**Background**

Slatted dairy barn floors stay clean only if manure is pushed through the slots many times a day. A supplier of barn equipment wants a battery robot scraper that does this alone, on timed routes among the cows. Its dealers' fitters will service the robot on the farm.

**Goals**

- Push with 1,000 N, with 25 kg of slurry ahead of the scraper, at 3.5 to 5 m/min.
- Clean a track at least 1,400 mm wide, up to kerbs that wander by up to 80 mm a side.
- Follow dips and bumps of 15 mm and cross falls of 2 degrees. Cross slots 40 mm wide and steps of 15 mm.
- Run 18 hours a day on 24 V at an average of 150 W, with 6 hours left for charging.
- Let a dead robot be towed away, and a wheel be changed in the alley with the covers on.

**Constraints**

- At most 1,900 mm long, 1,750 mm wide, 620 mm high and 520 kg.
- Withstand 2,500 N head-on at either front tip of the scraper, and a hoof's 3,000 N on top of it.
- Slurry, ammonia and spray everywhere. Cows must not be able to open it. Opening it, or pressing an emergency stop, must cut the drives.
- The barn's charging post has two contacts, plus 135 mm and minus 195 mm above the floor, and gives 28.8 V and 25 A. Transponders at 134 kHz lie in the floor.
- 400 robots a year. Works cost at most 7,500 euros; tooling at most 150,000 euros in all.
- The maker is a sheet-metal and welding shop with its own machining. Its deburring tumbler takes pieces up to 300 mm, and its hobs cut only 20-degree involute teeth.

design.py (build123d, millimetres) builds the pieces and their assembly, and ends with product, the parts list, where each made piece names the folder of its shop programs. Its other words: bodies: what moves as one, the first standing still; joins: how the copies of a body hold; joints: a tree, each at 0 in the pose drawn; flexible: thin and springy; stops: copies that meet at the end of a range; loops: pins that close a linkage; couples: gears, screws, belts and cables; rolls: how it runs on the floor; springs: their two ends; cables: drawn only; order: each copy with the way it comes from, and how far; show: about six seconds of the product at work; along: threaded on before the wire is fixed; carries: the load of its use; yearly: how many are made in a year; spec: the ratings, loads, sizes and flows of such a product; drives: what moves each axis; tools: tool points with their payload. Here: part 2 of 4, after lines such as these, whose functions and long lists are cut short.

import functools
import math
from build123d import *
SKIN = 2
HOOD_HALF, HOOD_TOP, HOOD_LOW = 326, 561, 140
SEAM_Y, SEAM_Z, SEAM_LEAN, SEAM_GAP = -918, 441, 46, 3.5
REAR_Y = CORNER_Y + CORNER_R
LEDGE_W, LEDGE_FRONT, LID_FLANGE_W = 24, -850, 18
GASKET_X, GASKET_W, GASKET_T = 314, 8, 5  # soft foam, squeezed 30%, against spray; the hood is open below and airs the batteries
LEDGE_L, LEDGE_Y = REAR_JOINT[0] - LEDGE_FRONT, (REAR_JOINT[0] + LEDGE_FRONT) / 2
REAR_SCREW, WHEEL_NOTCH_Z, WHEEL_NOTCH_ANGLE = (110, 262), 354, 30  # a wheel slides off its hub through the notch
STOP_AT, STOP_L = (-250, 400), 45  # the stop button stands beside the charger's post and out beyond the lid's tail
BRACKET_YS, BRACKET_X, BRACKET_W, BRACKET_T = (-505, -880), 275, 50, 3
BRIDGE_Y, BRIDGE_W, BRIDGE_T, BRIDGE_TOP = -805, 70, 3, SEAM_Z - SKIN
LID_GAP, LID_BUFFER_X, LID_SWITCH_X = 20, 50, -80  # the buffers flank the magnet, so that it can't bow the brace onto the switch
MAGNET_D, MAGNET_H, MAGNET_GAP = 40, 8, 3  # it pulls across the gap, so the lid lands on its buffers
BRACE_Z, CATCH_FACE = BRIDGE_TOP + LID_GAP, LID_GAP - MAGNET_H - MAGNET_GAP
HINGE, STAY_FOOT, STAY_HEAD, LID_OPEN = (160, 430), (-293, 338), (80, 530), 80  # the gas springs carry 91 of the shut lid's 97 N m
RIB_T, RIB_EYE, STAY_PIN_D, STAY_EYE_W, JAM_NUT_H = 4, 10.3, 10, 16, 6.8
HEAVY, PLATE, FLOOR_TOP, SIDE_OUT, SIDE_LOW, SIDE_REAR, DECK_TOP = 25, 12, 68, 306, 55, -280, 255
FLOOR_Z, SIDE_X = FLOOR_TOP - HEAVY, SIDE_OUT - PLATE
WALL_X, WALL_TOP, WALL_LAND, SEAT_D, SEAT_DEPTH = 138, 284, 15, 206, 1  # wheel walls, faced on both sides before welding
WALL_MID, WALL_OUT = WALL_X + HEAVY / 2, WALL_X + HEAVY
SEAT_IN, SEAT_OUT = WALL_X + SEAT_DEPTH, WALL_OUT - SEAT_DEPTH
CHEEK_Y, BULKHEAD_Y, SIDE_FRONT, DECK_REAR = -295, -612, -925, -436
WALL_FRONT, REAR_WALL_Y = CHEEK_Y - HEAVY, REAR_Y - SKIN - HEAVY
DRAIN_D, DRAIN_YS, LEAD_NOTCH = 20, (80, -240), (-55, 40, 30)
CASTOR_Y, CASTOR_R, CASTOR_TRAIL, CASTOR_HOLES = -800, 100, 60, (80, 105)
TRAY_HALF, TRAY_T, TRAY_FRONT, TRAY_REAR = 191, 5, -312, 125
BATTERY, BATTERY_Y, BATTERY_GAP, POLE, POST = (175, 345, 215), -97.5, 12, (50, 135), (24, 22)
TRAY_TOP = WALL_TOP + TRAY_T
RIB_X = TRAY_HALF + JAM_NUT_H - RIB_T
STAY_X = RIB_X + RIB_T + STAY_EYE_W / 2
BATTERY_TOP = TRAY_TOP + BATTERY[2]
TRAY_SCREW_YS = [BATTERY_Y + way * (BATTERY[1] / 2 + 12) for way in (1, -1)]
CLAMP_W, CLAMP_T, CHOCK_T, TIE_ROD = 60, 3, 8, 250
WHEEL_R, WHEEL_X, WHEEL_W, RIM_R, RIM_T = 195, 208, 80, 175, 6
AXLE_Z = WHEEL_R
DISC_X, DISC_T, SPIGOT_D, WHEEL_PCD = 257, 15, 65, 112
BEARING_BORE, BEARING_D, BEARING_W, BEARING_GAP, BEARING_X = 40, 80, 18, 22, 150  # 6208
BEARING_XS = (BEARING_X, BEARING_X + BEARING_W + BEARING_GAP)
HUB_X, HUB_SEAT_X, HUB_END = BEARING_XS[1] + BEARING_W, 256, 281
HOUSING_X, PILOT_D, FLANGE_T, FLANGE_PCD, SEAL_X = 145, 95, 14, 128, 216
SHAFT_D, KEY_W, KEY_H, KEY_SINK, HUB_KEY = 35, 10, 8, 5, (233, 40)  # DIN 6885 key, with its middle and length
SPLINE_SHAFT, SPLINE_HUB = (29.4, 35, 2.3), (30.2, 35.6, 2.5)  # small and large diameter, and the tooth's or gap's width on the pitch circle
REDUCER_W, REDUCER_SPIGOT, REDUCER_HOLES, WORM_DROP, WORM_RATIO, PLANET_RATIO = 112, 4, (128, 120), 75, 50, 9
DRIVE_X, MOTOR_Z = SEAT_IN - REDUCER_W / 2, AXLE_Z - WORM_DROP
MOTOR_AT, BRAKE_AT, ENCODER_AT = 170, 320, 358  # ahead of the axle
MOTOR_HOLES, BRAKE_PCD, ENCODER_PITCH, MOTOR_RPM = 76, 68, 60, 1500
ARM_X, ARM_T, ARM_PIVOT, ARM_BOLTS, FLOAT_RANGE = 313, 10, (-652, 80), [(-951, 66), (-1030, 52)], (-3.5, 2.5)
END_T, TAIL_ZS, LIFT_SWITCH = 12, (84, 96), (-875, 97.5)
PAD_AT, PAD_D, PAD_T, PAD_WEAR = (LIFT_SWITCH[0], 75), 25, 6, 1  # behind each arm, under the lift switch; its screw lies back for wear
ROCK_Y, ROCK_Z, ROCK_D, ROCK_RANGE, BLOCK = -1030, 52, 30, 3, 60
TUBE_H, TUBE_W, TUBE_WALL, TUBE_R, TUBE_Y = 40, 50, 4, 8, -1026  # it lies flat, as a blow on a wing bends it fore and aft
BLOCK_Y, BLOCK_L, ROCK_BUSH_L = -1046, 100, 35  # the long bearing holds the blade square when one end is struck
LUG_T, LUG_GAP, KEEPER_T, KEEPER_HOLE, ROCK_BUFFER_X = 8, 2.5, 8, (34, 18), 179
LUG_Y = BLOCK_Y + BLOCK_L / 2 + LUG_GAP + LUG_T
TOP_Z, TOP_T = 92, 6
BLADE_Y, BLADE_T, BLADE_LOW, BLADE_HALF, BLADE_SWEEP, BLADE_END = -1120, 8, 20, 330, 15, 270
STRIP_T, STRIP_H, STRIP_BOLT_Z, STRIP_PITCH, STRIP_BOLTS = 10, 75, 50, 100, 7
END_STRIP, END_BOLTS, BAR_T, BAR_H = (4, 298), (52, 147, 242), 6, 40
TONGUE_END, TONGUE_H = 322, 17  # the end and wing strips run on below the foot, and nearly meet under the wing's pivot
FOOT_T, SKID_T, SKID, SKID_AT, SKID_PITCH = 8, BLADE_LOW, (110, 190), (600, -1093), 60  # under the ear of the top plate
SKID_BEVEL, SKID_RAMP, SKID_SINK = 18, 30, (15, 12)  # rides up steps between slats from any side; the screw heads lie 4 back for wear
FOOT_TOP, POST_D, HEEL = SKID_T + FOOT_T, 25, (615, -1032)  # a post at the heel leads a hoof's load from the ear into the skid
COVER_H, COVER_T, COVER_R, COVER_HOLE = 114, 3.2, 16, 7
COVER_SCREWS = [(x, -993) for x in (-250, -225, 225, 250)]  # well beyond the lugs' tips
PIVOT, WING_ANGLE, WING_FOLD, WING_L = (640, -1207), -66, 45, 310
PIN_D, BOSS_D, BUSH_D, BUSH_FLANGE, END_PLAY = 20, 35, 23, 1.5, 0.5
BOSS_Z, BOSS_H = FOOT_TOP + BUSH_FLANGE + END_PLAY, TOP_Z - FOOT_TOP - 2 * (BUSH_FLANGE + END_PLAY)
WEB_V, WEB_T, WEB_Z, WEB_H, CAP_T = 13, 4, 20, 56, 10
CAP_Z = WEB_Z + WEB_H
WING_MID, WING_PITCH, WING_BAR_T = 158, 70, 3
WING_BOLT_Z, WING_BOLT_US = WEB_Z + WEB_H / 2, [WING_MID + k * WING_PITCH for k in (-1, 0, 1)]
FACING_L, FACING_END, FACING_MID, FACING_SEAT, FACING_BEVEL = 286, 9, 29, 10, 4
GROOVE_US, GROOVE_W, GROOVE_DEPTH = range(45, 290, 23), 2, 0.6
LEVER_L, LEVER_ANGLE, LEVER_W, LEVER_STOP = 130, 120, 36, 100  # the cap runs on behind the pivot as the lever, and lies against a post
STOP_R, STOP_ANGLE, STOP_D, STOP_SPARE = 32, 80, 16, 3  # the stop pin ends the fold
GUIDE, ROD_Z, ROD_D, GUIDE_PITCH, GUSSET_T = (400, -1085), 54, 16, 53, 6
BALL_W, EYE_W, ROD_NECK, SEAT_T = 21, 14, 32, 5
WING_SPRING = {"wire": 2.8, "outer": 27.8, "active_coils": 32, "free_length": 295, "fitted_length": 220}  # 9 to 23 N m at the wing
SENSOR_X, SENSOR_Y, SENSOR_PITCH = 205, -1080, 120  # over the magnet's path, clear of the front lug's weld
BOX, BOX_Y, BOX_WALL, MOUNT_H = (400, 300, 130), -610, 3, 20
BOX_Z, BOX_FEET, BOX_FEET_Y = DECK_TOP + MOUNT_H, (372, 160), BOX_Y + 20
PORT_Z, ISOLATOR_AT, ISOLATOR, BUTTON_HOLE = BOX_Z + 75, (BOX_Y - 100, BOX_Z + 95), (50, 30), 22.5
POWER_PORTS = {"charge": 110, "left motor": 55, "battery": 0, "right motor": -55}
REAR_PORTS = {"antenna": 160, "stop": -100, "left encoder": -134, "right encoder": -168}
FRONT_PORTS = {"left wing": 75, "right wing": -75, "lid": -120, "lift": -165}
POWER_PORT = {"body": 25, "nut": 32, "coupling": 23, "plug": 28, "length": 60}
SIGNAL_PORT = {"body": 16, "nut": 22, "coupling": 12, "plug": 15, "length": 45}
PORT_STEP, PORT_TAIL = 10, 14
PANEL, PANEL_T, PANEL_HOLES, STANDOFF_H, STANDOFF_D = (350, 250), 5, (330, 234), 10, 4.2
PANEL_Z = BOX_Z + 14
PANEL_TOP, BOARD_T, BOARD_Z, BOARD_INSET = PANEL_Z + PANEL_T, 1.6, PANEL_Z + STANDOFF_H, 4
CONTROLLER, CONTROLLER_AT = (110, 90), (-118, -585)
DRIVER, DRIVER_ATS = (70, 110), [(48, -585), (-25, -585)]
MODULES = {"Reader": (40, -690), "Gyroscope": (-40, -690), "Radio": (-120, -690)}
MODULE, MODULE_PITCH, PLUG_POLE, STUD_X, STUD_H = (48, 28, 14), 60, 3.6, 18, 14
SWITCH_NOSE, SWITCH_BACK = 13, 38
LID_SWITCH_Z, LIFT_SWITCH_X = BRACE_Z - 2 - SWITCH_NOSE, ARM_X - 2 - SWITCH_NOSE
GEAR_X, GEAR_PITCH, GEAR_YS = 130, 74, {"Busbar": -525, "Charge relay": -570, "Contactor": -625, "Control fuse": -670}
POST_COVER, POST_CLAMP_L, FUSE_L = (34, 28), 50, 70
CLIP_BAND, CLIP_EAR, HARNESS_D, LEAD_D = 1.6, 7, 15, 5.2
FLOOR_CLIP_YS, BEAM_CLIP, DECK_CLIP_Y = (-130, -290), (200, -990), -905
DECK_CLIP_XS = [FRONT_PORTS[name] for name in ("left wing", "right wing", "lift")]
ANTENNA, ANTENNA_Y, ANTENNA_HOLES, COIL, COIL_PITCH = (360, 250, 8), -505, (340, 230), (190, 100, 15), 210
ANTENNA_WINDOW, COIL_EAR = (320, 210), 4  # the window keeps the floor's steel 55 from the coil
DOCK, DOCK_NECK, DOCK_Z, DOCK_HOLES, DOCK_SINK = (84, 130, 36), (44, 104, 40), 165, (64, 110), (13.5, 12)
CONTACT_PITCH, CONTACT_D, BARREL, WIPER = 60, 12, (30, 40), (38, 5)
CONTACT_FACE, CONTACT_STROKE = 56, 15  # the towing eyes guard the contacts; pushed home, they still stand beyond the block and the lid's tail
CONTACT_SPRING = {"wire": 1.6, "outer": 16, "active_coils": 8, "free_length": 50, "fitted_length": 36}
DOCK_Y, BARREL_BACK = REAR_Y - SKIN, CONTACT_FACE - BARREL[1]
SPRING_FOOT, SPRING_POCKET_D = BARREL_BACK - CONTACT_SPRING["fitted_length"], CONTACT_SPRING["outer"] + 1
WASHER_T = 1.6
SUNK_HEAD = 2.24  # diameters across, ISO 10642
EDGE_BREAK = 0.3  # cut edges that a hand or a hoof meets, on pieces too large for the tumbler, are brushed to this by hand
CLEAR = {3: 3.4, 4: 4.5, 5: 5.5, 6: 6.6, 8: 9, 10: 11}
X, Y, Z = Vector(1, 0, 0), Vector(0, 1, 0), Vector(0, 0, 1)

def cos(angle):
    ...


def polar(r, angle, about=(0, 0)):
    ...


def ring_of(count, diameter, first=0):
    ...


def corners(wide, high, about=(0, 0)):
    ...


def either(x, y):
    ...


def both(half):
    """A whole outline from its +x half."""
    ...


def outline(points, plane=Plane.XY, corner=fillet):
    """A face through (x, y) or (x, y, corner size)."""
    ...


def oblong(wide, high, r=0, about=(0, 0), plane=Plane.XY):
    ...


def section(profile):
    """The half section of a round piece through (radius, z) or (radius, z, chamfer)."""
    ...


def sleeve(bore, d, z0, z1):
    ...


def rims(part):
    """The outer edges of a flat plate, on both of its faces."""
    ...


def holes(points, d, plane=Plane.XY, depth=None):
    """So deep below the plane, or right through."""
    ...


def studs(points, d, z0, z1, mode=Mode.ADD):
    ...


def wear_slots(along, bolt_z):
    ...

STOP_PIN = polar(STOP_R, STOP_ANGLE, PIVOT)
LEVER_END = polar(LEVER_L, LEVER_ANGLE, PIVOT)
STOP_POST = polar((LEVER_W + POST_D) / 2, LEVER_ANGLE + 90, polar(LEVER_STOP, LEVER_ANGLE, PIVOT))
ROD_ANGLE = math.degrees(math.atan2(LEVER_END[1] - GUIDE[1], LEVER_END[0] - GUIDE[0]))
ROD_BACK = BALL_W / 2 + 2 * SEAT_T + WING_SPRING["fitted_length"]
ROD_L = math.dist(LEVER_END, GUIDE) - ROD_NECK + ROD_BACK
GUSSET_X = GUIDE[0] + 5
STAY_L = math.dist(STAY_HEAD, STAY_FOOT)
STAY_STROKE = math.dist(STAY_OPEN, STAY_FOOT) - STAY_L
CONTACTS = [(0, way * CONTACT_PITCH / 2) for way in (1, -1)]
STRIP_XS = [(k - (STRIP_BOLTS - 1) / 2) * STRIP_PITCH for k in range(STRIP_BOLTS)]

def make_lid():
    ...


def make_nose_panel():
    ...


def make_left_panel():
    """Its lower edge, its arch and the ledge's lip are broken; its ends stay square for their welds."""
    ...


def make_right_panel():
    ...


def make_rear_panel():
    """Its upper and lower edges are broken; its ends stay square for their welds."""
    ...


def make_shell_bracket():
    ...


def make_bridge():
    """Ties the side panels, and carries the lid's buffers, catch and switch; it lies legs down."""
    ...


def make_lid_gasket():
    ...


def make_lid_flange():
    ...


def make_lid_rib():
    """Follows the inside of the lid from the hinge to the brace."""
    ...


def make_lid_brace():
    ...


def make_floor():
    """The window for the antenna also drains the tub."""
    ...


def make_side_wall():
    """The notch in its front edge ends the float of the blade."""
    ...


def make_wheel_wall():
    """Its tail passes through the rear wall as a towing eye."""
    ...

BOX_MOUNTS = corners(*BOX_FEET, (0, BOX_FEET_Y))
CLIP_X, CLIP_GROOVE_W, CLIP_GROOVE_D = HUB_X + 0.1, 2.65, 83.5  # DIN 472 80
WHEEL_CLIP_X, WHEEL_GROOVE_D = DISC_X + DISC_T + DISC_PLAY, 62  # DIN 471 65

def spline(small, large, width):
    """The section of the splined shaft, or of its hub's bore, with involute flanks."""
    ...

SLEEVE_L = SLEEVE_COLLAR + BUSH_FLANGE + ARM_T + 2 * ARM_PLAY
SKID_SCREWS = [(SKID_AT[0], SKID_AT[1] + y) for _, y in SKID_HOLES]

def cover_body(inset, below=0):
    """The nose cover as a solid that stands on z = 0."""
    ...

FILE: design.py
COVER_FLANGE = [(270, -982, 8), (270, -1008, 6), (313, -1008, 20), (313, -1041, 26), (237, -1176, 32)]


def make_nose_cover():
    with BuildPart() as p:
        add(cover_body(0))
        extrude(outline(both(COVER_FLANGE)), COVER_T)
        add(cover_body(COVER_T, 1), mode=Mode.SUBTRACT)
        holes(COVER_SCREWS, COVER_HOLE)
    return p.part


# ---- Wings

BOSS = [(BUSH_D / 2, 0, 0.5), (BOSS_D / 2, 0, 0.5), (BOSS_D / 2, BOSS_H, 0.5), (BUSH_D / 2, BOSS_H, 0.5)]
PIN_L = TOP_Z - SKID_T
WING_PIN = [(0, 0), (PIN_D / 2 - 0.02, 0, 0.5), (PIN_D / 2 - 0.02, PIN_L, 1), (0, PIN_L)]
WING_STOP = [(0, 0), (STOP_D / 2, 0, 0.5), (STOP_D / 2, PIN_L, 0.5), (0, PIN_L)]
SEAT = [(ROD_D / 2 + 0.125, 0, 0.5), (15.5, 0, 0.5), (15.5, SEAT_T, 0.3), (10.7, SEAT_T), (10.7, SEAT_T + 12, 1), (ROD_D / 2 + 0.125, SEAT_T + 12, 0.3)]
FACING_ARC = [(FACING_END, -FACING_L / 2), (FACING_MID, 0), (FACING_END, FACING_L / 2)]
GROOVE_V, CAP_EYE_R = 16, BOSS_D / 2 + 9


def make_wing_boss():
    with BuildPart() as p:
        revolve(section(BOSS), Axis.Z)
    return p.part


def make_wing_web():
    """Its end is bent inward as the blunt tip, and its root is notched to clear the foot, either way up."""
    root, v = math.sqrt((BOSS_D / 2) ** 2 - WEB_V**2), WEB_V + WEB_T
    with BuildPart() as p:
        extrude(outline([(root, WEB_V), (root, v), (WING_L, v, 5 + WEB_T), (WING_L, -14), (WING_L - WEB_T, -14), (WING_L - WEB_T, WEB_V, 5)]), WEB_H)
        for z in (0, WEB_H):
            extrude(oblong(48, 2 * (BOSS_Z - WEB_Z), 3, (0, z), Plane.XZ), -v, mode=Mode.SUBTRACT)
        holes([(u, WEB_H / 2) for u in WING_BOLT_US], CLEAR[8], Plane.XZ)
    return p.part


def make_left_cap():
    """Carries a blow on the tip in one plate from end to end. The stop pin runs in its arc slot."""
    back, first, half = LEVER_ANGLE - WING_ANGLE, STOP_ANGLE - LEVER_ANGLE, LEVER_W / 2
    lever = [polar(20, -150), (*polar(51, -72), 8), (*polar(54, -36), 30), (80, -half, 60), (LEVER_L + 14, -half, 16), (LEVER_L + 14, half, 16),
             (70, half, 60), (*polar(45, 40), 10), polar(22, 110)]
    with BuildPart() as p:
        with BuildSketch() as plan:
            with BuildLine():
                ThreePointArc((0, -14), (WING_MID, 3), (WING_L, -14))
                Line((WING_L, -14), (WING_L, 20))
                ThreePointArc((WING_L, 20), (WING_MID, 39), (0, 20))
                Line((0, 20), (0, -14))
            make_face()
            fillet(plan.vertices().group_by(Axis.X)[-1], 8)
            Circle(CAP_EYE_R)
            add(outline(lever), rotation=back)
            fillet(plan.vertices().filter_by(lambda v: abs(math.hypot(v.X, v.Y) - CAP_EYE_R) < 0.01), 2)
        extrude(amount=CAP_T)
        chamfer(rims(p), EDGE_BREAK)
        with BuildSketch():
            SlotArc(Edge.make_circle(STOP_R, start_angle=first - STOP_SPARE, end_angle=first + WING_FOLD), STOP_D + 0.4, rotation=back)
        extrude(amount=CAP_T, mode=Mode.SUBTRACT)
        holes([(0, 0)], BOSS_D + 0.3)
        holes([polar(LEVER_L, back)], 10)
        with BuildSketch(Plane.XY.offset(CAP_T)):
            with Locations(*[(u, 10) for u in GROOVE_US]):
                Rectangle(GROOVE_W, 70)
            with Locations(((GROOVE_US[0] + GROOVE_US[-1]) / 2, GROOVE_V)):
                Rectangle(GROOVE_US[-1] - GROOVE_US[0], GROOVE_W)
        extrude(amount=-GROOVE_DEPTH, mode=Mode.SUBTRACT)
    return p.part


def make_right_cap():
    with BuildPart() as p:
        add(make_left_cap())
        mirror(about=Plane.XZ, mode=Mode.REPLACE)
    return p.part


def make_wing_facing():
    """Slides along the kerb. Its flat back lies on x = 0."""
    with BuildPart() as p:
        with BuildSketch():
            with BuildLine():
                ThreePointArc(*FACING_ARC)
                Polyline(FACING_ARC[2], (0, FACING_L / 2), (0, -FACING_L / 2), FACING_ARC[0])
            make_face()
        extrude(amount=WEB_H)
        chamfer(p.edges().filter_by(GeomType.CIRCLE).sort_by(Axis.Z)[-1], FACING_BEVEL)
        spots = [(u - WING_MID, WEB_H / 2) for u in WING_BOLT_US]
        holes(spots, CLEAR[8], Plane.YZ)
        holes(spots, 18, Plane.YZ.offset(FACING_MID + 1), FACING_MID + 1 - FACING_SEAT)
    return p.part


def make_wing_strip():
    with BuildPart() as p:
        extrude(outline([(0, 0, 1), (WING_L - 10, 0, 1), (WING_L - 10, STRIP_H, 1), (36, STRIP_H, 1), (36, TONGUE_H, 3), (0, TONGUE_H, 1)]), STRIP_T)
        wear_slots(WING_BOLT_US, WING_BOLT_Z)
    return p.part


def make_wing_bar():
    with BuildPart() as p:
        extrude(oblong(240, BAR_H, 4), WING_BAR_T)
        holes([(u - WING_MID, 0) for u in WING_BOLT_US], CLEAR[8])
    return p.part


def make_wing_pin():
    with BuildPart() as p:
        revolve(section(WING_PIN), Axis.Z)
        holes([(0, 0)], 8, Plane.XY.offset(PIN_L), 16)
    return p.part


def make_stop_pin():
    with BuildPart() as p:
        revolve(section(WING_STOP), Axis.Z)
        holes([(0, 0)], 8, Plane.XY.offset(PIN_L), 16)
    return p.part


def make_wing_rod():
    with BuildPart() as p:
        studs([(0, 0)], ROD_D, 0, ROD_L)
        holes([(0, 0)], 10, Plane.XY.offset(ROD_L), 22)
        holes([(0, 0)], 10, Plane.YX, 22)
    return p.part


def make_spring_seat():
    with BuildPart() as p:
        revolve(section(SEAT), Axis.Z)
    return p.part


def coil(spring):
    with BuildPart() as p:
        revolve(sleeve(spring["outer"] - 2 * spring["wire"], spring["outer"], 0, spring["fitted_length"]), Axis.Z)
    return p.part


def make_wing_spring():
    return coil(WING_SPRING)


# ---- Electrics

STEM_END, STEM_R, BARREL_FIT = -DOCK_NECK[2], CONTACT_D / 2 - 0.08, BARREL[0] / 2 - 0.08
CONTACT = [(0, STEM_END - 16), (4, STEM_END - 16, 0.8), (4, STEM_END), (STEM_R, STEM_END, 0.3), (STEM_R, BARREL_BACK), (BARREL_FIT, BARREL_BACK, 1),
           (BARREL_FIT, CONTACT_FACE, 2), (0, CONTACT_FACE)]


def board_holes(size, about=(0, 0)):
    return corners(size[0] - 2 * BOARD_INSET, size[1] - 2 * BOARD_INSET, about)


STANDOFFS = board_holes(CONTROLLER, CONTROLLER_AT) + [q for place in DRIVER_ATS for q in board_holes(DRIVER, place)]
MODULE_HOLES = [(x + way * MODULE_PITCH / 2, y) for x, y in MODULES.values() for way in (1, -1)]
COIL_HOLES = either(COIL_PITCH / 2, 0)
GEAR_HOLES = [(GEAR_X + way * GEAR_PITCH / 2, y) for y in GEAR_YS.values() for way in (1, -1)]


def make_contact():
    with BuildPart() as p:
        revolve(section(CONTACT), Axis.Z)
    return p.part


def make_contact_spring():
    return coil(CONTACT_SPRING)


def make_contact_block():
    """Guides each contact at its barrel and at its stem, with the spring shut in between. Its neck passes through the rear wall."""
    face = Plane.XY.offset(DOCK[2])
    with BuildPart() as p:
        extrude(oblong(*DOCK[:2]), DOCK[2])
        extrude(oblong(*DOCK_NECK[:2], 11), -DOCK_NECK[2])
        holes(CONTACTS, CONTACT_D)
        for d, depth in ((SPRING_POCKET_D, DOCK[2] - SPRING_FOOT), (BARREL[0], DOCK[2] - BARREL_BACK + CONTACT_STROKE), WIPER):
            holes(CONTACTS, d, face, depth)
        holes(corners(*DOCK_HOLES), CLEAR[6])
        holes(corners(*DOCK_HOLES), DOCK_SINK[0], face, DOCK_SINK[1])
    return p.part


def make_antenna_plate():
    """Closes the floor's window from below, and carries the coil."""
    with BuildPart() as p:
        extrude(oblong(*ANTENNA[:2], 10), ANTENNA[2])
        holes(corners(*ANTENNA_HOLES), CLEAR[6])
        holes(COIL_HOLES, CLEAR[6])
        holes(corners(ANTENNA_WINDOW[0] - 2 * DRAIN_D, ANTENNA_WINDOW[1] - 2 * DRAIN_D), DRAIN_D)
    return p.part


def make_mounting_panel():
    with BuildPart() as p:
        extrude(oblong(*PANEL, 5, (0, BOX_Y)), PANEL_T)
        chamfer(rims(p), EDGE_BREAK)
        holes(corners(*PANEL_HOLES, (0, BOX_Y)), CLEAR[4])
        holes(STANDOFFS, STANDOFF_D)
        holes(MODULE_HOLES, 3)
        holes(GEAR_HOLES, 5)
    return p.part


def bare_board(size):
    with BuildPart() as p:
        extrude(oblong(*size), BOARD_T)
        holes(board_holes(size), 3.2)
    return p.part


def make_controller_board():
    return bare_board(CONTROLLER)


def make_driver_board():
    return bare_board(DRIVER)


# ---- Bought parts, to their catalogue sizes

HEXAGON = {6: (10, 4), 8: (13, 5.3), 10: (16, 6.4), 12: (18, 7.5), 20: (30, 12.5)}  # across flats, head height
LOCKNUT = {6: (5.2, 7), 8: (6.8, 9.2), 10: (8.4, 11.4), 20: (18, 24)}
CAP_HEAD = {3: 5.5, 4: 7, 5: 8.5, 6: 10, 8: 13, 10: 16}
BUTTON_HEAD = {3: (5.6, 2.4), 4: (7.6, 2.2), 5: (9.5, 2.75), 6: (10.5, 3.3), 8: (14, 4.4), 10: (17.5, 5.5)}


def hexagon(flats, z0, z1, mode=Mode.ADD):
    extrude(outline(ring_of(6, flats / cos(30)), Plane.XY.offset(z0)), z1 - z0, mode=mode)


def rounds(*steps, bore=0):
    """A stack of cylinders (diameter, z from, z to)."""
    with BuildPart() as p:
        for d, z0, z1 in steps:
            studs([(0, 0)], d, z0, z1)
        if bore:
            holes([(0, 0)], bore)
    return p.part


def hex_bolt(d, length):
    with BuildPart() as p:
        hexagon(HEXAGON[d][0], 0, HEXAGON[d][1])
        studs([(0, 0)], d, -length, 0)
    return p.part


def cap_screw(d, length):
    with BuildPart() as p:
        add(rounds((CAP_HEAD[d], 0, d), (d, -length, 0)))
        hexagon(0.8 * d, d / 2, d, Mode.SUBTRACT)
    return p.part


def button_screw(d, length):
    wide, high = BUTTON_HEAD[d]
    with BuildPart() as p:
        revolve(section([(0, -length), (d / 2, -length), (d / 2, 0), (wide / 2, 0), (wide / 2, 0.15 * high), (0.45 * wide, 0.4 * high), (0.22 * wide, high),
                         (0, high)]), Axis.Z)
        hexagon(0.6 * d, 0.4 * high, high, Mode.SUBTRACT)
    return p.part


def sunk_screw(d, length):
    r = SUNK_HEAD * d / 2
    with BuildPart() as p:
        revolve(section([(0, -length), (d / 2, -length), (d / 2, d / 2 - r), (r, 0), (0, 0)]), Axis.Z)
        hexagon(0.6 * d, -0.4 * d, 0, Mode.SUBTRACT)
    return p.part


def shoulder_screw(length):
    with BuildPart() as p:
        add(rounds((8, -13, 0), (9.97, 0, length), (16, length, length + 7)))
        hexagon(5, length + 3, length + 7, Mode.SUBTRACT)
    return p.part


def nut(d, high=None):
    """With nylon insert, or plain and of that height."""
    with BuildPart() as p:
        hexagon(HEXAGON[d][0], 0, high or LOCKNUT[d][0])
        if not high:
            studs([(0, 0)], 0.85 * HEXAGON[d][0], *LOCKNUT[d])
        holes([(0, 0)], d)
    return p.part


def washer(bore, d, t):
    return rounds((d, 0, t), bore=bore)


def bush(bore, d, flange, t, length):
    return rounds((flange, 0, t), (d + 0.08, -length, 0), bore=bore + 0.08)


def key(length):
    with BuildPart() as p:
        with BuildSketch():
            SlotOverall(length, KEY_W)
        extrude(amount=KEY_H)
    return p.part


def buffer(high, reach, tapped=False):
    with BuildPart() as p:
        add(rounds((25, 0, high), (6, -reach, 0)))
        if tapped:
            holes([(0, 0)], 6, Plane.XY.offset(high), 10)
    return p.part


def eared(size, pitch, ear, screw, poles=False):
    """A sealed unit with two ears for screws."""
    with BuildPart() as p:
        extrude(oblong(size[0], size[1], 3), size[2])
        extrude(oblong(pitch + 3 * screw, min(size[1] - 2, 4 * screw), 2), ear)
        holes(either(pitch / 2, 0), CLEAR[screw])
        if poles:
            studs(either(STUD_X, 0), 12, size[2], size[2] + STUD_H)
    return p.part


def make_bearing_outer():
    with BuildPart() as p:
        revolve(section([(26.6, 1), (33.5, 1), (33.5, 0), (BEARING_D / 2, 0, 1), (BEARING_D / 2, BEARING_W, 1), (33.5, BEARING_W), (33.5, BEARING_W - 1),
                         (26.6, BEARING_W - 1)]), Axis.Z)
    return p.part


def make_bearing_inner():
    with BuildPart() as p:
        revolve(section([(BEARING_BORE / 2, 0, 1), (26.5, 0), (26.5, BEARING_W), (BEARING_BORE / 2, BEARING_W, 1)]), Axis.Z)
    return p.part


def circlip(bore, d):
    with BuildPart() as p:
        add(washer(bore, d, 2.5))
        extrude(oblong(20, 18, 0, ((bore + d) / 4, 0)), 2.5, mode=Mode.SUBTRACT)
    return p.part


def make_axle_seal():
    with BuildPart() as p:
        revolve(section([(25, 0), (28, 0), (28, 7), (37, 7), (37, 0), (BEARING_D / 2 + 0.02, 0), (BEARING_D / 2 + 0.02, 10), (25, 10)]), Axis.Z)
    return p.part


WORM_LINE = Plane((0, -WORM_DROP, 0), Z, -X)


def make_reducer_case():
    """The output axis is z; the worm and the planetary stage lie along -x."""
    half, end = REDUCER_W / 2, REDUCER_W / 2 + REDUCER_SPIGOT
    with BuildPart() as p:
        extrude(outline([(-86, -119, 6), (86, -119, 6), (86, 84, 40), (-86, 84, 40)]), half - 10, both=True)
        studs([(0, 0)], 150, -half, half)
        studs(corners(*REDUCER_HOLES), 28, -half, half)
        revolve(section([(0, -end), (PILOT_D / 2 - 0.02, -end, 0.5), (PILOT_D / 2 - 0.02, end, 0.5), (0, end)]), Axis.Z)
        for y in (-112, -100, -88):
            extrude(oblong(160, 4, 0, (0, y)), half - 3, both=True)
        revolve(sleeve(0, 84, 80, MOTOR_AT - 10).moved(WORM_LINE.location), Axis(WORM_LINE.origin, -X))
        extrude(oblong(96, 96, 8, plane=WORM_LINE.offset(MOTOR_AT - 10)), 10)
        studs([(0, 0)], 120, -20, 20, Mode.SUBTRACT)
        holes([(0, 0)], 50.1)
        for d, z0, z1 in ((20.1, -75, 100), (36, -55, 55), (70, 100, 140), (24.1, 140, MOTOR_AT), (50, MOTOR_AT - 3.5, MOTOR_AT)):
            holes([(0, 0)], d, WORM_LINE.offset(z1), z1 - z0)
        holes(corners(MOTOR_HOLES, MOTOR_HOLES), 6, WORM_LINE.offset(MOTOR_AT), 10)
        for face in (Plane.XY.offset(half), Plane((0, 0, -half), X, -Z)):
            holes(corners(*REDUCER_HOLES), 10, face, 24)
    return p.part


def make_worm_wheel():
    half = REDUCER_W / 2 - 2
    with BuildPart() as p:
        add(rounds((50, -half, half), (116, -14, 14), (62, -19.9, 19.9)))
        extrude(spline(*SPLINE_HUB), half, both=True, mode=Mode.SUBTRACT)
        for way in (1, -1):
            revolve(section([(0, way * half), (19, way * half), (15, way * (half - 4)), (0, way * (half - 4))]), Axis.Z, mode=Mode.SUBTRACT)
    return p.part


def make_worm():
    """With the carrier and planets of the first stage."""
    with BuildPart() as p:
        add(rounds((20, -74.9, 101), (32, -40, 40), (66, 100.1, 110)))
        studs(ring_of(3, 38), 26, 110, 130)
    return p.part


def flatted(part, z0, z1):
    """A hub whose bore has the motor shaft's flat."""
    with BuildPart() as p:
        add(part)
        with BuildSketch(Plane.XY.offset(z0)):
            Circle(5.99)
            split(bisect_by=Plane.YZ.offset(5), keep=Keep.BOTTOM)
        extrude(amount=z1 - z0, mode=Mode.SUBTRACT)
    return p.part


def make_sun():
    return flatted(rounds((10, 111, 141), (24, 141, 166)), 146, 166)


def make_motor_stator():
    with BuildPart() as p:
        add(rounds((49.95, MOTOR_AT - 3, MOTOR_AT), (82, MOTOR_AT, BRAKE_AT)))
        extrude(oblong(96, 96, 8, plane=Plane.XY.offset(MOTOR_AT)), 8)
        extrude(oblong(34, 20, 3, (0, 44), Plane.XY.offset(BRAKE_AT - 45)), 36)
        studs([(0, 0)], 58, MOTOR_AT + 18, BRAKE_AT - 16, Mode.SUBTRACT)
        holes([(0, 0)], 12.06)
        holes(corners(MOTOR_HOLES, MOTOR_HOLES), CLEAR[6])
        holes(ring_of(3, BRAKE_PCD, 30), 4, Plane.XY.offset(BRAKE_AT), 10)
    return p.part


def make_motor_rotor():
    with BuildPart() as p:
        add(rounds((12, 146, ENCODER_AT + 18), (20, MOTOR_AT + 18.1, BRAKE_AT - 16.1), (56, MOTOR_AT + 28, BRAKE_AT - 44), (30, BRAKE_AT - 44, BRAKE_AT - 22)))
        for z0, z1 in ((146, 166.5), (BRAKE_AT + 1, ENCODER_AT + 18)):
            extrude(oblong(4, 12, 0, (7, 0), Plane.XY.offset(z0)), z1 - z0, mode=Mode.SUBTRACT)
    return p.part


def make_brake():
    with BuildPart() as p:
        add(rounds((80, BRAKE_AT, ENCODER_AT), bore=13))
        extrude(oblong(8, 24, 2, (0, 48), Plane.XY.offset(ENCODER_AT - 12)), 4)  # release lever
        studs([(0, 0)], 56, BRAKE_AT + 3, BRAKE_AT + 9.2, Mode.SUBTRACT)
        holes(ring_of(3, BRAKE_PCD, 30), CLEAR[4])
        holes(either(ENCODER_PITCH / 2, 0), 3, Plane.XY.offset(ENCODER_AT), 9)
    return p.part


def make_brake_disc():
    return flatted(rounds((54, BRAKE_AT + 3.1, BRAKE_AT + 9.1)), BRAKE_AT, BRAKE_AT + 10)


def make_encoder():
    with BuildPart() as p:
        add(rounds((48, ENCODER_AT, ENCODER_AT + 26)))
        extrude(oblong(ENCODER_PITCH + 10, 12, 3, plane=Plane.XY.offset(ENCODER_AT)), 3)
        studs([(0, 0)], 24, ENCODER_AT + 4, ENCODER_AT + 20, Mode.SUBTRACT)
        holes([(0, 0)], 13, Plane.XY.offset(ENCODER_AT + 5), 5)
        holes(either(ENCODER_PITCH / 2, 0), CLEAR[3])
    return p.part


def make_encoder_ring():
    return flatted(rounds((22, ENCODER_AT + 5, ENCODER_AT + 16)), ENCODER_AT, ENCODER_AT + 20)


CASTOR_DROP = DECK_TOP - PLATE - CASTOR_R


def make_castor_plate():
    with BuildPart() as p:
        extrude(oblong(110, 135, 10), -6)
        add(rounds((90, -14, -6), (20, -30.1, -14), (34, -35, -30.1)))
        holes(corners(*CASTOR_HOLES), CLEAR[10])
    return p.part


def make_castor_fork():
    with BuildPart() as p:
        extrude(outline([(-30, -14.05), (30, -14.05), (CASTOR_TRAIL + 32, -CASTOR_DROP - 20, 16), (CASTOR_TRAIL - 18, -CASTOR_DROP - 20, 16)], Plane.YZ), 36,
                both=True)
        extrude(oblong(60, 400, plane=Plane.XY.offset(-30)), -200, mode=Mode.SUBTRACT)
        studs([(0, 0)], 96, -30, -14.05)
        holes([(0, 0)], 20.1)
        with Locations((0, CASTOR_TRAIL, -CASTOR_DROP)):
            Cylinder(10, 84, rotation=(0, 90, 0))
    return p.part


def make_castor_wheel():
    with BuildPart() as p:
        revolve(outline([(10.05, -29.9), (24, -29.9), (30, -8), (76, -8), (80, -25), (CASTOR_R, -25, 8), (CASTOR_R, 25, 8), (80, 25), (76, 8), (30, 8),
                         (24, 29.9), (10.05, 29.9)], Plane.XZ), Axis.Z)
    return p.part


def ball(d, wide, bore):
    with BuildPart() as p:
        Sphere(d / 2)
        Box(d + 2, d + 2, wide, mode=Mode.INTERSECT)
        holes([(0, 0)], bore)
    return p.part


def make_guide_housing():
    with BuildPart() as p:
        extrude(oblong(GUIDE_PITCH + 18, 20, 9), 5, both=True)
        Cylinder(18, 10)
        Sphere(14.04, mode=Mode.SUBTRACT)
        holes(either(GUIDE_PITCH / 2, 0), CLEAR[6])
    return p.part


def make_rod_end():
    with BuildPart() as p:
        Cylinder(14, 10.5)
        with Locations((-29, 0, 0)):
            Cylinder(5, 38, rotation=(0, 90, 0))
        Sphere(9.54, mode=Mode.SUBTRACT)
    return p.part


GAS_TUBE = (50, 325)  # from the eye at the lid


def stay_eye(z):
    revolve(sleeve(10.1, 18, 0.2 - STAY_EYE_W / 2, STAY_EYE_W / 2 - 0.2).moved(Pos(0, 0, z) * Plane.YZ.location), Axis((0, 0, z), X))


def make_gas_tube():
    top, end = [STAY_L - z for z in GAS_TUBE]
    with BuildPart() as p:
        add(rounds((19, end, top), (8, top, STAY_L - 6)))
        stay_eye(STAY_L)
        studs([(0, 0)], 16, end + 15, top - 5, Mode.SUBTRACT)
        holes([(0, 0)], 8.1, Plane.XY.offset(end + 16), 16)
    return p.part


def make_gas_rod():
    """It points down, and its piston ends the lid's swing."""
    piston = STAY_L + STAY_STROKE - GAS_TUBE[1] + 15
    with BuildPart() as p:
        add(rounds((8, 6, piston), (15.9, piston, piston + 10)))
        stay_eye(0)
    return p.part


def make_battery():
    with BuildPart() as p:
        extrude(oblong(*BATTERY[:2], 6), BATTERY[2])
        studs([POLE, (POLE[0], -POLE[1])], POST[0], BATTERY[2], BATTERY[2] + POST[1])
    return p.part


def post_clamp(length):
    """Grips a battery's post under an insulating cover; it reaches out along -y."""
    wide, high = POST_COVER
    with BuildPart() as p:
        extrude(oblong(wide, length, 15, (0, (wide - length) / 2)), high)
        studs([(0, 0)], POST[0], 0, POST[1], Mode.SUBTRACT)
    return p.part


BOX_CORNERS = corners(BOX[0] - 18, BOX[1] - 18)
BOX_INSIDE = (BOX[0] / 2 - BOX_WALL, BOX[1] / 2 - BOX_WALL)

def make_box():
    rear, front, left = Plane((0, BOX[1] / 2, 0), -X, Y), Plane.XZ.offset(BOX[1] / 2), Plane.YZ.offset(BOX[0] / 2)
    with BuildPart() as p:
        extrude(oblong(*BOX[:2], 8), BOX[2])
        extrude(oblong(BOX[0] - 2 * BOX_WALL, BOX[1] - 2 * BOX_WALL, 5, plane=Plane.XY.offset(BOX_WALL)), BOX[2], mode=Mode.SUBTRACT)
        studs(BOX_CORNERS, 13, 1, BOX[2])
        studs(corners(*PANEL_HOLES), 11, 1, PANEL_Z - BOX_Z)
        holes(BOX_CORNERS, 4, Plane.XY.offset(BOX[2]), 14)
        holes(corners(*PANEL_HOLES), 4, Plane.XY.offset(PANEL_Z - BOX_Z), 10)
        holes([(x, y - BOX_Y) for x, y in BOX_MOUNTS], CLEAR[6])
        for wall, ports, size in ((rear, POWER_PORTS, POWER_PORT), (rear, REAR_PORTS, SIGNAL_PORT), (front, FRONT_PORTS, SIGNAL_PORT)):
            holes([(x * wall.x_dir.X, PORT_Z - BOX_Z) for x in ports.values()], size["body"] + 0.2, wall, BOX_WALL)
        holes([(ISOLATOR_AT[0] - BOX_Y, ISOLATOR_AT[1] - BOX_Z)], ISOLATOR[0] + 0.2, left, BOX_WALL)
    return p.part


def make_box_lid():
    with BuildPart() as p:
        extrude(oblong(*BOX[:2], 8), 20)
        extrude(oblong(BOX[0] - 2 * BOX_WALL, BOX[1] - 2 * BOX_WALL, 5), 20 - BOX_WALL, mode=Mode.SUBTRACT)
        studs(BOX_CORNERS, 13, 0, 19)
        holes(BOX_CORNERS, CLEAR[4])
    return p.part


def panel_socket(size):
    """Goes in from inside the box, with its leads and their plug on; z = 0 is the wall's inner face."""
    with BuildPart() as p:
        add(rounds((size["coupling"] - 2, -PORT_TAIL, 0), (size["body"], 0, PORT_STEP), (size["coupling"], PORT_STEP, 2 * PORT_STEP)))
        hexagon(size["nut"] - 2, -5, 0)
    return p.part


def socket_nut(size):
    with BuildPart() as p:
        hexagon(size["nut"], 0, 5)
        holes([(0, 0)], size["body"])
    return p.part


def cable_plug(size):
    with BuildPart() as p:
        add(rounds((size["plug"] + 2, 0, 16), (size["plug"], 16, size["length"])))
        studs([(0, 0)], size["coupling"], 0, PORT_STEP + 1, Mode.SUBTRACT)
    return p.part


def make_isolator():
    """Its sealed flange lies outside on the box's wall, at z = 0, and its studs lie inside."""
    back = -BOX_WALL - ISOLATOR[1]
    with BuildPart() as p:
        add(rounds((ISOLATOR[0], back, 0), (64, 0, 8)))
        studs(either(STUD_X, 0), 12, back - STUD_H, back)
        holes([(0, 0)], 12.1, Plane.XY.offset(8), 15)
        studs([(0, 0)], 20.2, -7, -1.9, Mode.SUBTRACT)
    return p.part


def make_isolator_handle():
    with BuildPart() as p:
        add(rounds((20, -6.9, -2), (12, -2, 8.1), (40, 8.1, 14)))
        extrude(oblong(12, 56, 4, plane=Plane.XY.offset(14)), 20)
    return p.part


def cable_clip(bore):
    """The cable runs along y, and the ear lies on z = 0."""
    r = bore / 2 + CLIP_BAND
    with BuildPart() as p:
        extrude(oblong(bore / 2 + CLIP_EAR + 5, 10, 0, ((bore / 2 + CLIP_EAR + 5) / 2, 0)), CLIP_BAND)
        with Locations((0, 0, r)):
            Cylinder(r, 10, rotation=(90, 0, 0))
            Cylinder(bore / 2, 10, rotation=(90, 0, 0), mode=Mode.SUBTRACT)
        holes([(bore / 2 + CLIP_EAR, 0)], CLEAR[4])
    return p.part


def make_cable_lug():
    with BuildPart() as p:
        extrude(oblong(26, 15, 5, (5, 0)), 2)
        studs([(14, 0)], 8, 1, 22)
        holes([(0, 0)], 8.4)
    return p.part


def make_stop_contacts():
    with BuildPart() as p:
        extrude(oblong(40, 32, 3), 32)
        holes([(0, 0)], 22, Plane.YX, 15)
    return p.part


# ---- Where the copies lie. Of a pair, the left one comes first.


def at(origin, z=Z, x=None):
    return Plane(origin, x or (Y if abs(z.X) > 0.9 else X), z).location


def lengthwise(x):
    return at((x, 0, 0), X, Y)


def across(y):
    return at((0, y, 0), -Y, X)


def on(frame, points, z=0, flip=False):
    """Places in a frame, pointing along its z or against it."""
    return [frame * at((*p, z), -Z if flip else Z) for p in points]


def pair(places, thick=None):
    """The left places and their right twins: turned over if the piece is flat and that thick, or else as for a piece that is even about its own y = 0."""
    places = places if isinstance(places, list) else [places]
    twins = []
    for plane in map(Plane, places):
        origin, x, z = [Vector(-v.X, v.Y, v.Z) for v in (plane.origin, plane.x_dir, plane.z_dir)]
        twins.append((Plane(origin + z * thick, x, -z) if thick else Plane(origin, x, z)).location)
    return places + twins


GROUND = Location()
AXIS = at((0, 0, AXLE_Z), X, Y)
REDUCERS = [at((side * DRIVE_X, 0, AXLE_Z), X, Y) for side in (1, -1)]
MOTORS = [at((side * DRIVE_X, 0, MOTOR_Z), -Y, X) for side in (1, -1)]
CASTOR = Pos(0, CASTOR_Y, DECK_TOP - PLATE)
SWEEP = Pos(BLADE_HALF, BLADE_Y) * Rot(0, 0, -BLADE_SWEEP)
WING = Pos(*PIVOT) * Rot(0, 0, WING_ANGLE)
ROD_WAY = Vector(*polar(1, ROD_ANGLE))
ROD = at((*GUIDE, ROD_Z), ROD_WAY, Z)
EYE = Pos(*LEVER_END, ROD_Z) * Rot(0, 0, ROD_ANGLE)
GUIDE_FRAME = at((*GUIDE, ROD_Z), X, Y)
ROCK = at((0, 0, ROCK_Z), -Y, X)
SENSOR = at((SENSOR_X, SENSOR_Y, TOP_Z), -Z)
STAY_WAY = Vector(0, STAY_HEAD[0] - STAY_FOOT[0], STAY_HEAD[1] - STAY_FOOT[1]).normalized()
STAYS = pair(at((STAY_X, *STAY_FOOT), STAY_WAY, X))
DOCK_FRAME = at((0, DOCK_Y, DOCK_Z), Y, X)
BRIDGE, BRACE = Pos(0, BRIDGE_Y, BRIDGE_TOP), at((0, BRIDGE_Y, BRACE_Z), -Z)
CAP_AT = pair(WING * Pos(0, 0, CAP_Z))
ARM_SIDE, STAY_SIDE = lengthwise(SIDE_OUT), lengthwise(RIB_X + RIB_T + STAY_EYE_W)
BATTERY_X = (BATTERY[0] + BATTERY_GAP) / 2
POST_X, POST_FRONT, POST_REAR = BATTERY_X + POLE[0], BATTERY_Y - POLE[1], BATTERY_Y + POLE[1]
PORTS = {name: at((x, BOX_Y + way * BOX_INSIDE[1], PORT_Z), Y * way) for ports, way in ((POWER_PORTS, 1), (REAR_PORTS, 1), (FRONT_PORTS, -1))
         for name, x in ports.items()}
PORT_KINDS = {"Power": list(POWER_PORTS), "Signal": [*REAR_PORTS, *FRONT_PORTS]}
ANTENNA_FRAME, ISOLATOR_FRAME = Pos(0, ANTENNA_Y, FLOOR_Z - ANTENNA[2]), at((BOX[0] / 2, *ISOLATOR_AT), X)
CLIPS = {"Harness clip": [Pos(0, y, FLOOR_TOP) for y in FLOOR_CLIP_YS], "Beam clip": pair(at((*BEAM_CLIP, TOP_Z), -Z)),
         "Deck clip": [Pos(x, DECK_CLIP_Y, DECK_TOP) for x in DECK_CLIP_XS]}
O = [(0, 0)]

PLACES = {
    "Lid": [GROUND], "Nose panel": [GROUND],
    "Left panel": [lengthwise(HOOD_HALF - SKIN)], "Right panel": [lengthwise(SKIN - HOOD_HALF)], "Rear panel": [across(REAR_Y)],
    "Shell bracket": pair([Pos(BRACKET_X, y, DECK_TOP) for y in BRACKET_YS]),
    "Shell screw": pair([Pos(BRACKET_X, y, DECK_TOP + BRACKET_T + 2) for y in BRACKET_YS]),
    "Shell washer": pair([Pos(BRACKET_X, y, DECK_TOP + BRACKET_T) for y in BRACKET_YS]),
    "Rear screw": on(across(REAR_Y), either(*REAR_SCREW), flip=True),
    "Bridge": [BRIDGE * at((0, 0, 0), -Z)],
    "Lid gasket": pair(at((GASKET_X, LEDGE_Y, SEAM_Z), Z, Y)), "Lid flange": pair(at((HOOD_HALF - SKIN - LID_FLANGE_W / 2, LEDGE_Y, SEAM_Z + SEAM_GAP), Z, Y)),
    "Lid rib": pair(lengthwise(RIB_X), RIB_T), "Lid brace": [Pos(0, BRIDGE_Y, BRACE_Z)],
    "Lid buffer": on(BRIDGE, either(LID_BUFFER_X, 0)), "Catch magnet": [BRIDGE],
    "Bridge nut": on(BRIDGE, O + either(LID_BUFFER_X, 0), -BRIDGE_T, flip=True), "Catch plate": [BRACE], "Catch nut": on(BRACE, O, -BRIDGE_T, flip=True),
    "Lid switch": on(BRIDGE, [(LID_SWITCH_X, 0)], LID_SWITCH_Z - BRIDGE_TOP, flip=True),
    "Lid switch nut": on(BRIDGE, [(LID_SWITCH_X, 0)], -BRIDGE_T, flip=True),
    "Hinge washer": pair(on(lengthwise(TRAY_HALF), [HINGE])), "Hinge screw": pair(on(lengthwise(TRAY_HALF), [HINGE])),
    "Hinge nut": pair(on(lengthwise(TRAY_HALF - TRAY_T), [HINGE], flip=True)), "Gas tube": STAYS, "Gas rod": STAYS,
    "Stay foot screw": pair(on(lengthwise(RIB_X + RIB_T), [STAY_FOOT])), "Stay foot nut": pair(on(lengthwise(TRAY_HALF), [STAY_FOOT])),
    "Stay head screw": pair(on(STAY_SIDE, [STAY_HEAD], flip=True)), "Stay head nut": pair(on(STAY_SIDE, [STAY_HEAD])),

    "Floor": [Pos(0, 0, FLOOR_Z)], "Side wall": pair(lengthwise(SIDE_X), PLATE), "Wheel wall": pair(lengthwise(WALL_X), HEAVY),
    "Cheek": pair(across(CHEEK_Y), HEAVY), "Rear wall": [across(REAR_WALL_Y + HEAVY)], "Bulkhead": [across(BULKHEAD_Y)], "Deck": [Pos(0, 0, DECK_TOP - PLATE)],
    "Castor plate": [CASTOR], "Castor fork": [CASTOR], "Castor wheel": [at((0, CASTOR_Y + CASTOR_TRAIL, CASTOR_R), X)],
    "Castor screw": on(CASTOR, corners(*CASTOR_HOLES), PLATE), "Castor nut": on(CASTOR, corners(*CASTOR_HOLES), -6, flip=True),
    "Tray": [Pos(0, 0, WALL_TOP)], "Tray screw": pair([Pos(WALL_MID, y, TRAY_TOP + CHOCK_T) for y in TRAY_SCREW_YS]),
    "Battery chock": [at((0, y, TRAY_TOP), Z, X * way) for y, way in zip(TRAY_SCREW_YS, (1, -1))],
    "Tray nut": on(GROUND, [(0, y) for y in TRAY_SCREW_YS], WALL_TOP, flip=True), "Battery": pair(Pos(BATTERY_X, BATTERY_Y, TRAY_TOP)),
    "Fuse": [Pos(POST_X, POST_FRONT, BATTERY_TOP)],
    "Post clamp": [Pos(-POST_X, POST_FRONT, BATTERY_TOP), *[at((side * POST_X, POST_REAR, BATTERY_TOP), Z, -Y * side) for side in (1, -1)]],
    "Battery clamp": [Pos(0, BATTERY_Y, BATTERY_TOP)], "Clamp nut": [Pos(0, y, BATTERY_TOP + CLAMP_T) for y in TRAY_SCREW_YS],
    "Tie rod": [Pos(0, y, WALL_TOP - 12 + TIE_ROD) for y in TRAY_SCREW_YS], "Tie rod nut": [Pos(0, y, TRAY_TOP + CHOCK_T) for y in TRAY_SCREW_YS],

    "Reducer case": REDUCERS, "Worm wheel": REDUCERS,
    **{name: MOTORS for name in ("Worm", "Sun", "Motor stator", "Motor rotor", "Brake", "Brake disc", "Encoder", "Encoder ring")},
    "Motor screw": [q for m in MOTORS for q in on(m, corners(MOTOR_HOLES, MOTOR_HOLES), MOTOR_AT + 8)],
    "Brake screw": [q for m in MOTORS for q in on(m, ring_of(3, BRAKE_PCD, 30), ENCODER_AT)],
    "Encoder screw": [q for m in MOTORS for q in on(m, either(ENCODER_PITCH / 2, 0), ENCODER_AT + 3)],
    "Bearing housing": pair(AXIS), "Axle": pair(AXIS), "Hub": pair(AXIS),
    "Bearing outer": pair([AXIS * Pos(0, 0, x) for x in BEARING_XS]), "Bearing inner": pair([AXIS * Pos(0, 0, x) for x in BEARING_XS]),
    "Inner spacer": pair(on(AXIS, O, BEARING_X + BEARING_W)), "Outer spacer": pair(on(AXIS, O, BEARING_X + BEARING_W)),
    "Circlip": pair(on(AXIS, O, CLIP_X)), "Axle seal": pair(on(AXIS, O, SEAL_X)),
    "Hub key": pair(AXIS * at((SHAFT_D / 2 - KEY_SINK, 0, HUB_KEY[0]), X, Z)), "Wheel circlip": pair(on(AXIS, O, WHEEL_CLIP_X)),
    "Flange screw": pair(on(AXIS, ring_of(4, FLANGE_PCD, 45), SEAT_OUT + FLANGE_T)), "Reducer screw": pair(on(AXIS, corners(*REDUCER_HOLES), SEAT_OUT)),
    "Hub washer": pair(on(AXIS, O, HUB_SEAT_X)), "Hub nut": pair(on(AXIS, O, HUB_SEAT_X + 4)),
    "Wheel disc": pair(on(AXIS, O, DISC_X)), "Rim": pair(on(AXIS, O, WHEEL_X)), "Tyre": pair(on(AXIS, O, WHEEL_X)),
    "Wheel washer": pair(on(AXIS, ring_of(5, WHEEL_PCD), DISC_X + DISC_T)), "Wheel bolt": pair(on(AXIS, ring_of(5, WHEEL_PCD), DISC_X + DISC_T + 2.5)),

    "Arm": pair(lengthwise(ARM_X), ARM_T), "Arm bush": pair(on(lengthwise(ARM_X), [ARM_PIVOT], flip=True)),
    "Arm sleeve": pair(on(ARM_SIDE, [ARM_PIVOT])), "Pivot washer": pair(on(ARM_SIDE, [ARM_PIVOT], SLEEVE_L)),
    "Pivot screw": pair(on(ARM_SIDE, [ARM_PIVOT], SLEEVE_L + 2.5)), "Pivot nut": pair(on(lengthwise(SIDE_X), [ARM_PIVOT], flip=True)),
    "Arm screw": pair(on(lengthwise(ARM_X + ARM_T), ARM_BOLTS)),
    "Arm pad": pair(on(ARM_SIDE, [PAD_AT])), "Pad screw": pair(on(ARM_SIDE, [PAD_AT], PAD_T - PAD_WEAR)),
    "Lift switch": on(lengthwise(-LIFT_SWITCH_X), [LIFT_SWITCH]), "Lift switch nut": on(lengthwise(-SIDE_X), [LIFT_SWITCH]),
    "Plug": on(lengthwise(SIDE_X), [LIFT_SWITCH], flip=True),
    "Carrier end": pair(lengthwise(ARM_X - END_T), END_T), "Carrier tube": pair(at((BLOCK / 2, TUBE_Y, ROCK_Z), X, Z)),
    "Carrier block": on(ROCK, O, -BLOCK_Y - BLOCK_L / 2), "Rock bush": [at((0, BLOCK_Y + way * BLOCK_L / 2, ROCK_Z), Y * way) for way in (1, -1)],
    "Rock buffer": on(GROUND, either(ROCK_BUFFER_X, ROCK_Y), TOP_Z, flip=True), "Buffer nut": on(GROUND, either(ROCK_BUFFER_X, ROCK_Y), TOP_Z + TOP_T),
    "Rock pin": on(ROCK, O, -LUG_Y - KEEPER_T), "Keeper": on(ROCK, O, -LUG_Y - KEEPER_T), "Keeper screw": on(ROCK, [KEEPER_HOLE], -LUG_Y - KEEPER_T, flip=True),

    "Top plate": [Pos(0, 0, TOP_Z)], "Blade wall": [Pos(0, 0, BLADE_LOW)], "Lug": on(ROCK, O, -LUG_Y) + on(ROCK, O, LUG_GAP + BLOCK_L / 2 - BLOCK_Y),
    "Gusset": pair(lengthwise(GUSSET_X), GUSSET_T), "Foot": pair(Pos(0, 0, SKID_T), FOOT_T), "Post": pair(on(GROUND, [STOP_POST, HEEL], SKID_T)),
    "Skid": pair(on(GROUND, [SKID_AT], SKID_T, flip=True)), "Skid screw": pair(on(GROUND, SKID_SCREWS, SKID_SINK[1], flip=True)),
    "Centre strip": [across(BLADE_Y)], "Centre bar": on(across(BLADE_Y), [(0, STRIP_BOLT_Z)], STRIP_T),
    "Bar bolt": on(across(BLADE_Y), [(x, STRIP_BOLT_Z) for x in STRIP_XS], STRIP_T + BAR_T),
    "End strip": pair(SWEEP * across(0), STRIP_T), "Strip washer": pair(on(SWEEP * across(0), [(a, STRIP_BOLT_Z) for a in END_BOLTS], STRIP_T)),
    "Strip bolt": pair(on(SWEEP * across(0), [(a, STRIP_BOLT_Z) for a in END_BOLTS], STRIP_T + 2)),
    "Nose cover": [Pos(0, 0, TOP_Z + TOP_T)], "Cover washer": on(GROUND, COVER_SCREWS, TOP_Z + TOP_T + COVER_T),
    "Cover screw": on(GROUND, COVER_SCREWS, TOP_Z + TOP_T + COVER_T + 1.2),

    "Wing boss": pair(WING * Pos(0, 0, BOSS_Z)), "Wing bush": pair(on(WING, O, BOSS_Z, flip=True) + on(WING, O, BOSS_Z + BOSS_H)),
    "Wing web": pair(WING * Pos(0, 0, WEB_Z), WEB_H), "Left cap": CAP_AT[:1], "Right cap": CAP_AT[1:],
    "Wing facing": pair(WING * Pos(WING_MID, WEB_V + WEB_T, WEB_Z) * Rot(0, 0, 90)),
    "Wing strip": pair(WING * across(WEB_V), STRIP_T), "Wing bar": pair(on(WING * across(WEB_V), [(WING_MID, WING_BOLT_Z)], STRIP_T)),
    "Wing screw": pair(on(WING * across(WEB_V + WEB_T + FACING_SEAT + WASHER_T), [(u, WING_BOLT_Z) for u in WING_BOLT_US], flip=True)),
    "Wing washer": pair(on(WING * across(WEB_V + WEB_T + FACING_SEAT), [(u, WING_BOLT_Z) for u in WING_BOLT_US], flip=True)),
    "Wing nut": pair(on(WING * across(WEB_V), [(u, WING_BOLT_Z) for u in WING_BOLT_US], STRIP_T + WING_BAR_T)),
    "Wing pin": pair(Pos(*PIVOT, SKID_T)), "Stop pin": pair(Pos(*STOP_PIN, SKID_T)),
    "Pin screw": pair(Pos(*PIVOT, TOP_Z + TOP_T)), "Stop screw": pair(Pos(*STOP_PIN, TOP_Z + TOP_T)),
    "Guide housing": pair(GUIDE_FRAME), "Guide ball": pair(ROD), "Guide screw": pair(on(GUIDE_FRAME, either(GUIDE_PITCH / 2, 0), 5 + GUSSET_T)),
    "Guide nut": pair(on(GUIDE_FRAME, either(GUIDE_PITCH / 2, 0), -5, flip=True)),
    "Wing rod": pair(on(ROD, O, -ROD_BACK)), "Spring seat": pair(on(ROD, O, -BALL_W / 2, flip=True) + on(ROD, O, -ROD_BACK)),
    "Wing spring": pair(on(ROD, O, SEAT_T - ROD_BACK)), "Rod magnet": pair(on(ROD, O, -ROD_BACK, flip=True)),
    "Rod bolt": pair(on(ROD, O, -ROD_BACK - 6, flip=True)),
    "Rod end": pair(EYE), "Rod end ball": pair(EYE), "Rod nut": pair(on(ROD, O, ROD_L - ROD_BACK)), "Eye screw": pair(on(EYE, O, -EYE_W / 2, flip=True)),
    "Eye spacer": pair(on(EYE, O, EYE_W / 2)),
    "Wing sensor": pair(SENSOR), "Sensor screw": pair(on(SENSOR, either(SENSOR_PITCH / 2, 0), 3)),

    "Box mount": on(GROUND, BOX_MOUNTS, DECK_TOP), "Mount seal": on(GROUND, BOX_MOUNTS, BOX_Z + BOX_WALL),
    "Mount screw": on(GROUND, BOX_MOUNTS, BOX_Z + BOX_WALL + 1),
    "Box": [Pos(0, BOX_Y, BOX_Z)], "Box lid": [Pos(0, BOX_Y, BOX_Z + BOX[2])], "Box screw": on(Pos(0, BOX_Y), BOX_CORNERS, BOX_Z + BOX[2] + 20),
    **{f"{kind} {part}": [PORTS[name] * Pos(0, 0, z) for name in names] for kind, names in PORT_KINDS.items()
       for part, z in (("socket", 0), ("socket nut", BOX_WALL), ("plug", PORT_STEP))},
    "Isolator": [ISOLATOR_FRAME], "Isolator handle": [ISOLATOR_FRAME], "Isolator nut": on(ISOLATOR_FRAME, O, -BOX_WALL, flip=True), **CLIPS,
    **{f"{name} screw": [q * Pos(bore / 2 + CLIP_EAR, 0, CLIP_BAND) for q in CLIPS[name]] for name, bore in zip(CLIPS, (HARNESS_D, LEAD_D, LEAD_D))},
    "Mounting panel": [Pos(0, 0, PANEL_Z)], "Panel screw": on(GROUND, corners(*PANEL_HOLES, (0, BOX_Y)), PANEL_TOP),
    "Standoff": on(GROUND, STANDOFFS, PANEL_Z), "Board screw": on(GROUND, STANDOFFS, BOARD_Z + BOARD_T),
    "Controller board": [Pos(*CONTROLLER_AT, BOARD_Z)], "Driver board": on(GROUND, DRIVER_ATS, BOARD_Z),
    **{name: [Pos(*place, PANEL_TOP)] for name, place in MODULES.items()}, "Module screw": on(GROUND, MODULE_HOLES, PANEL_TOP + 3),
    **{name: [Pos(GEAR_X, y, PANEL_TOP)] for name, y in GEAR_YS.items()}, "Gear screw": on(GROUND, GEAR_HOLES, PANEL_TOP + 4),
    "Stop button": on(across(REAR_Y), [STOP_AT], flip=True), "Stop contacts": on(across(REAR_Y), [STOP_AT], SKIN),
    "Antenna plate": [ANTENNA_FRAME], "Coil": on(ANTENNA_FRAME, O, ANTENNA[2]),
    "Antenna washer": on(ANTENNA_FRAME, COIL_HOLES + corners(*ANTENNA_HOLES), flip=True),
    "Antenna screw": on(ANTENNA_FRAME, corners(*ANTENNA_HOLES), -WASHER_T, flip=True),
    "Coil screw": on(ANTENNA_FRAME, COIL_HOLES, -WASHER_T, flip=True), "Coil nut": on(ANTENNA_FRAME, COIL_HOLES, ANTENNA[2] + COIL_EAR),
    "Contact block": [DOCK_FRAME], "Block washer": on(DOCK_FRAME, corners(*DOCK_HOLES), DOCK[2] - DOCK_SINK[1]),
    "Block screw": on(DOCK_FRAME, corners(*DOCK_HOLES), DOCK[2] - DOCK_SINK[1] + WASHER_T),
    "Contact": on(DOCK_FRAME, CONTACTS), "Contact spring": on(DOCK_FRAME, CONTACTS, SPRING_FOOT), "Wiper": on(DOCK_FRAME, CONTACTS, DOCK[2] - WIPER[1]),
    "Cable lug": on(DOCK_FRAME, CONTACTS, STEM_END, flip=True), "Contact nut": on(DOCK_FRAME, CONTACTS, STEM_END - 2, flip=True),
}


def copies(name, piece):
    return [place * piece for place in PLACES[name]]


if __name__ == "__main__":
    assembly = Compound(children=[
        *copies("Lid", make_lid()),  # Lid
        *copies("Nose panel", make_nose_panel()),  # Nose panel
        *copies("Left panel", make_left_panel()),  # Left panel
        *copies("Right panel", make_right_panel()),  # Right panel
        *copies("Rear panel", make_rear_panel()),  # Rear panel
        *copies("Shell bracket", make_shell_bracket()),  # Shell bracket
        *copies("Shell screw", hex_bolt(8, 16)),  # Shell screw
        *copies("Shell washer", washer(8.4, 24, 2)),  # Shell washer
        *copies("Rear screw", button_screw(8, 12)),  # Rear screw
        *copies("Bridge", make_bridge()),  # Bridge
        *copies("Lid gasket", make_lid_gasket()),  # Lid gasket
        *copies("Lid flange", make_lid_flange()),  # Lid flange
        *copies("Lid rib", make_lid_rib()),  # Lid rib
        *copies("Lid brace", make_lid_brace()),  # Lid brace
        *copies("Lid buffer", buffer(LID_GAP, 15)),  # Lid buffer
        *copies("Catch magnet", rounds((MAGNET_D, 0, MAGNET_H), (6, -12, 0))),  # Catch magnet
        *copies("Bridge nut", nut(6)),  # Bridge nut
        *copies("Catch plate", rounds((MAGNET_D, CATCH_FACE - 3, CATCH_FACE), (6, -10, CATCH_FACE - 3))),  # Catch plate
        *copies("Catch nut", nut(6, 5.2)),  # Catch nut
        *copies("Lid switch", rounds((12, -SWITCH_NOSE, SWITCH_BACK))),  # Lid switch
        *copies("Lid switch nut", nut(12, 6)),  # Lid switch nut
        *copies("Hinge washer", washer(10.5, 20, 2)),  # Hinge washer
        *copies("Hinge screw", shoulder_screw(10)),  # Hinge screw
        *copies("Hinge nut", nut(8, JAM_NUT_H)),  # Hinge nut
        *copies("Gas tube", make_gas_tube()),  # Gas tube
        *copies("Gas rod", make_gas_rod()),  # Gas rod
        *copies("Stay foot screw", shoulder_screw(STAY_EYE_W)),  # Stay foot screw
        *copies("Stay foot nut", nut(8, JAM_NUT_H)),  # Stay foot nut
        *copies("Stay head screw", shoulder_screw(RIB_T + STAY_EYE_W)),  # Stay head screw
        *copies("Stay head nut", nut(8)),  # Stay head nut
        *copies("Floor", make_floor()),  # Floor
        *copies("Side wall", make_side_wall()),  # Side wall
        *copies("Wheel wall", make_wheel_wall()),  # Wheel wall
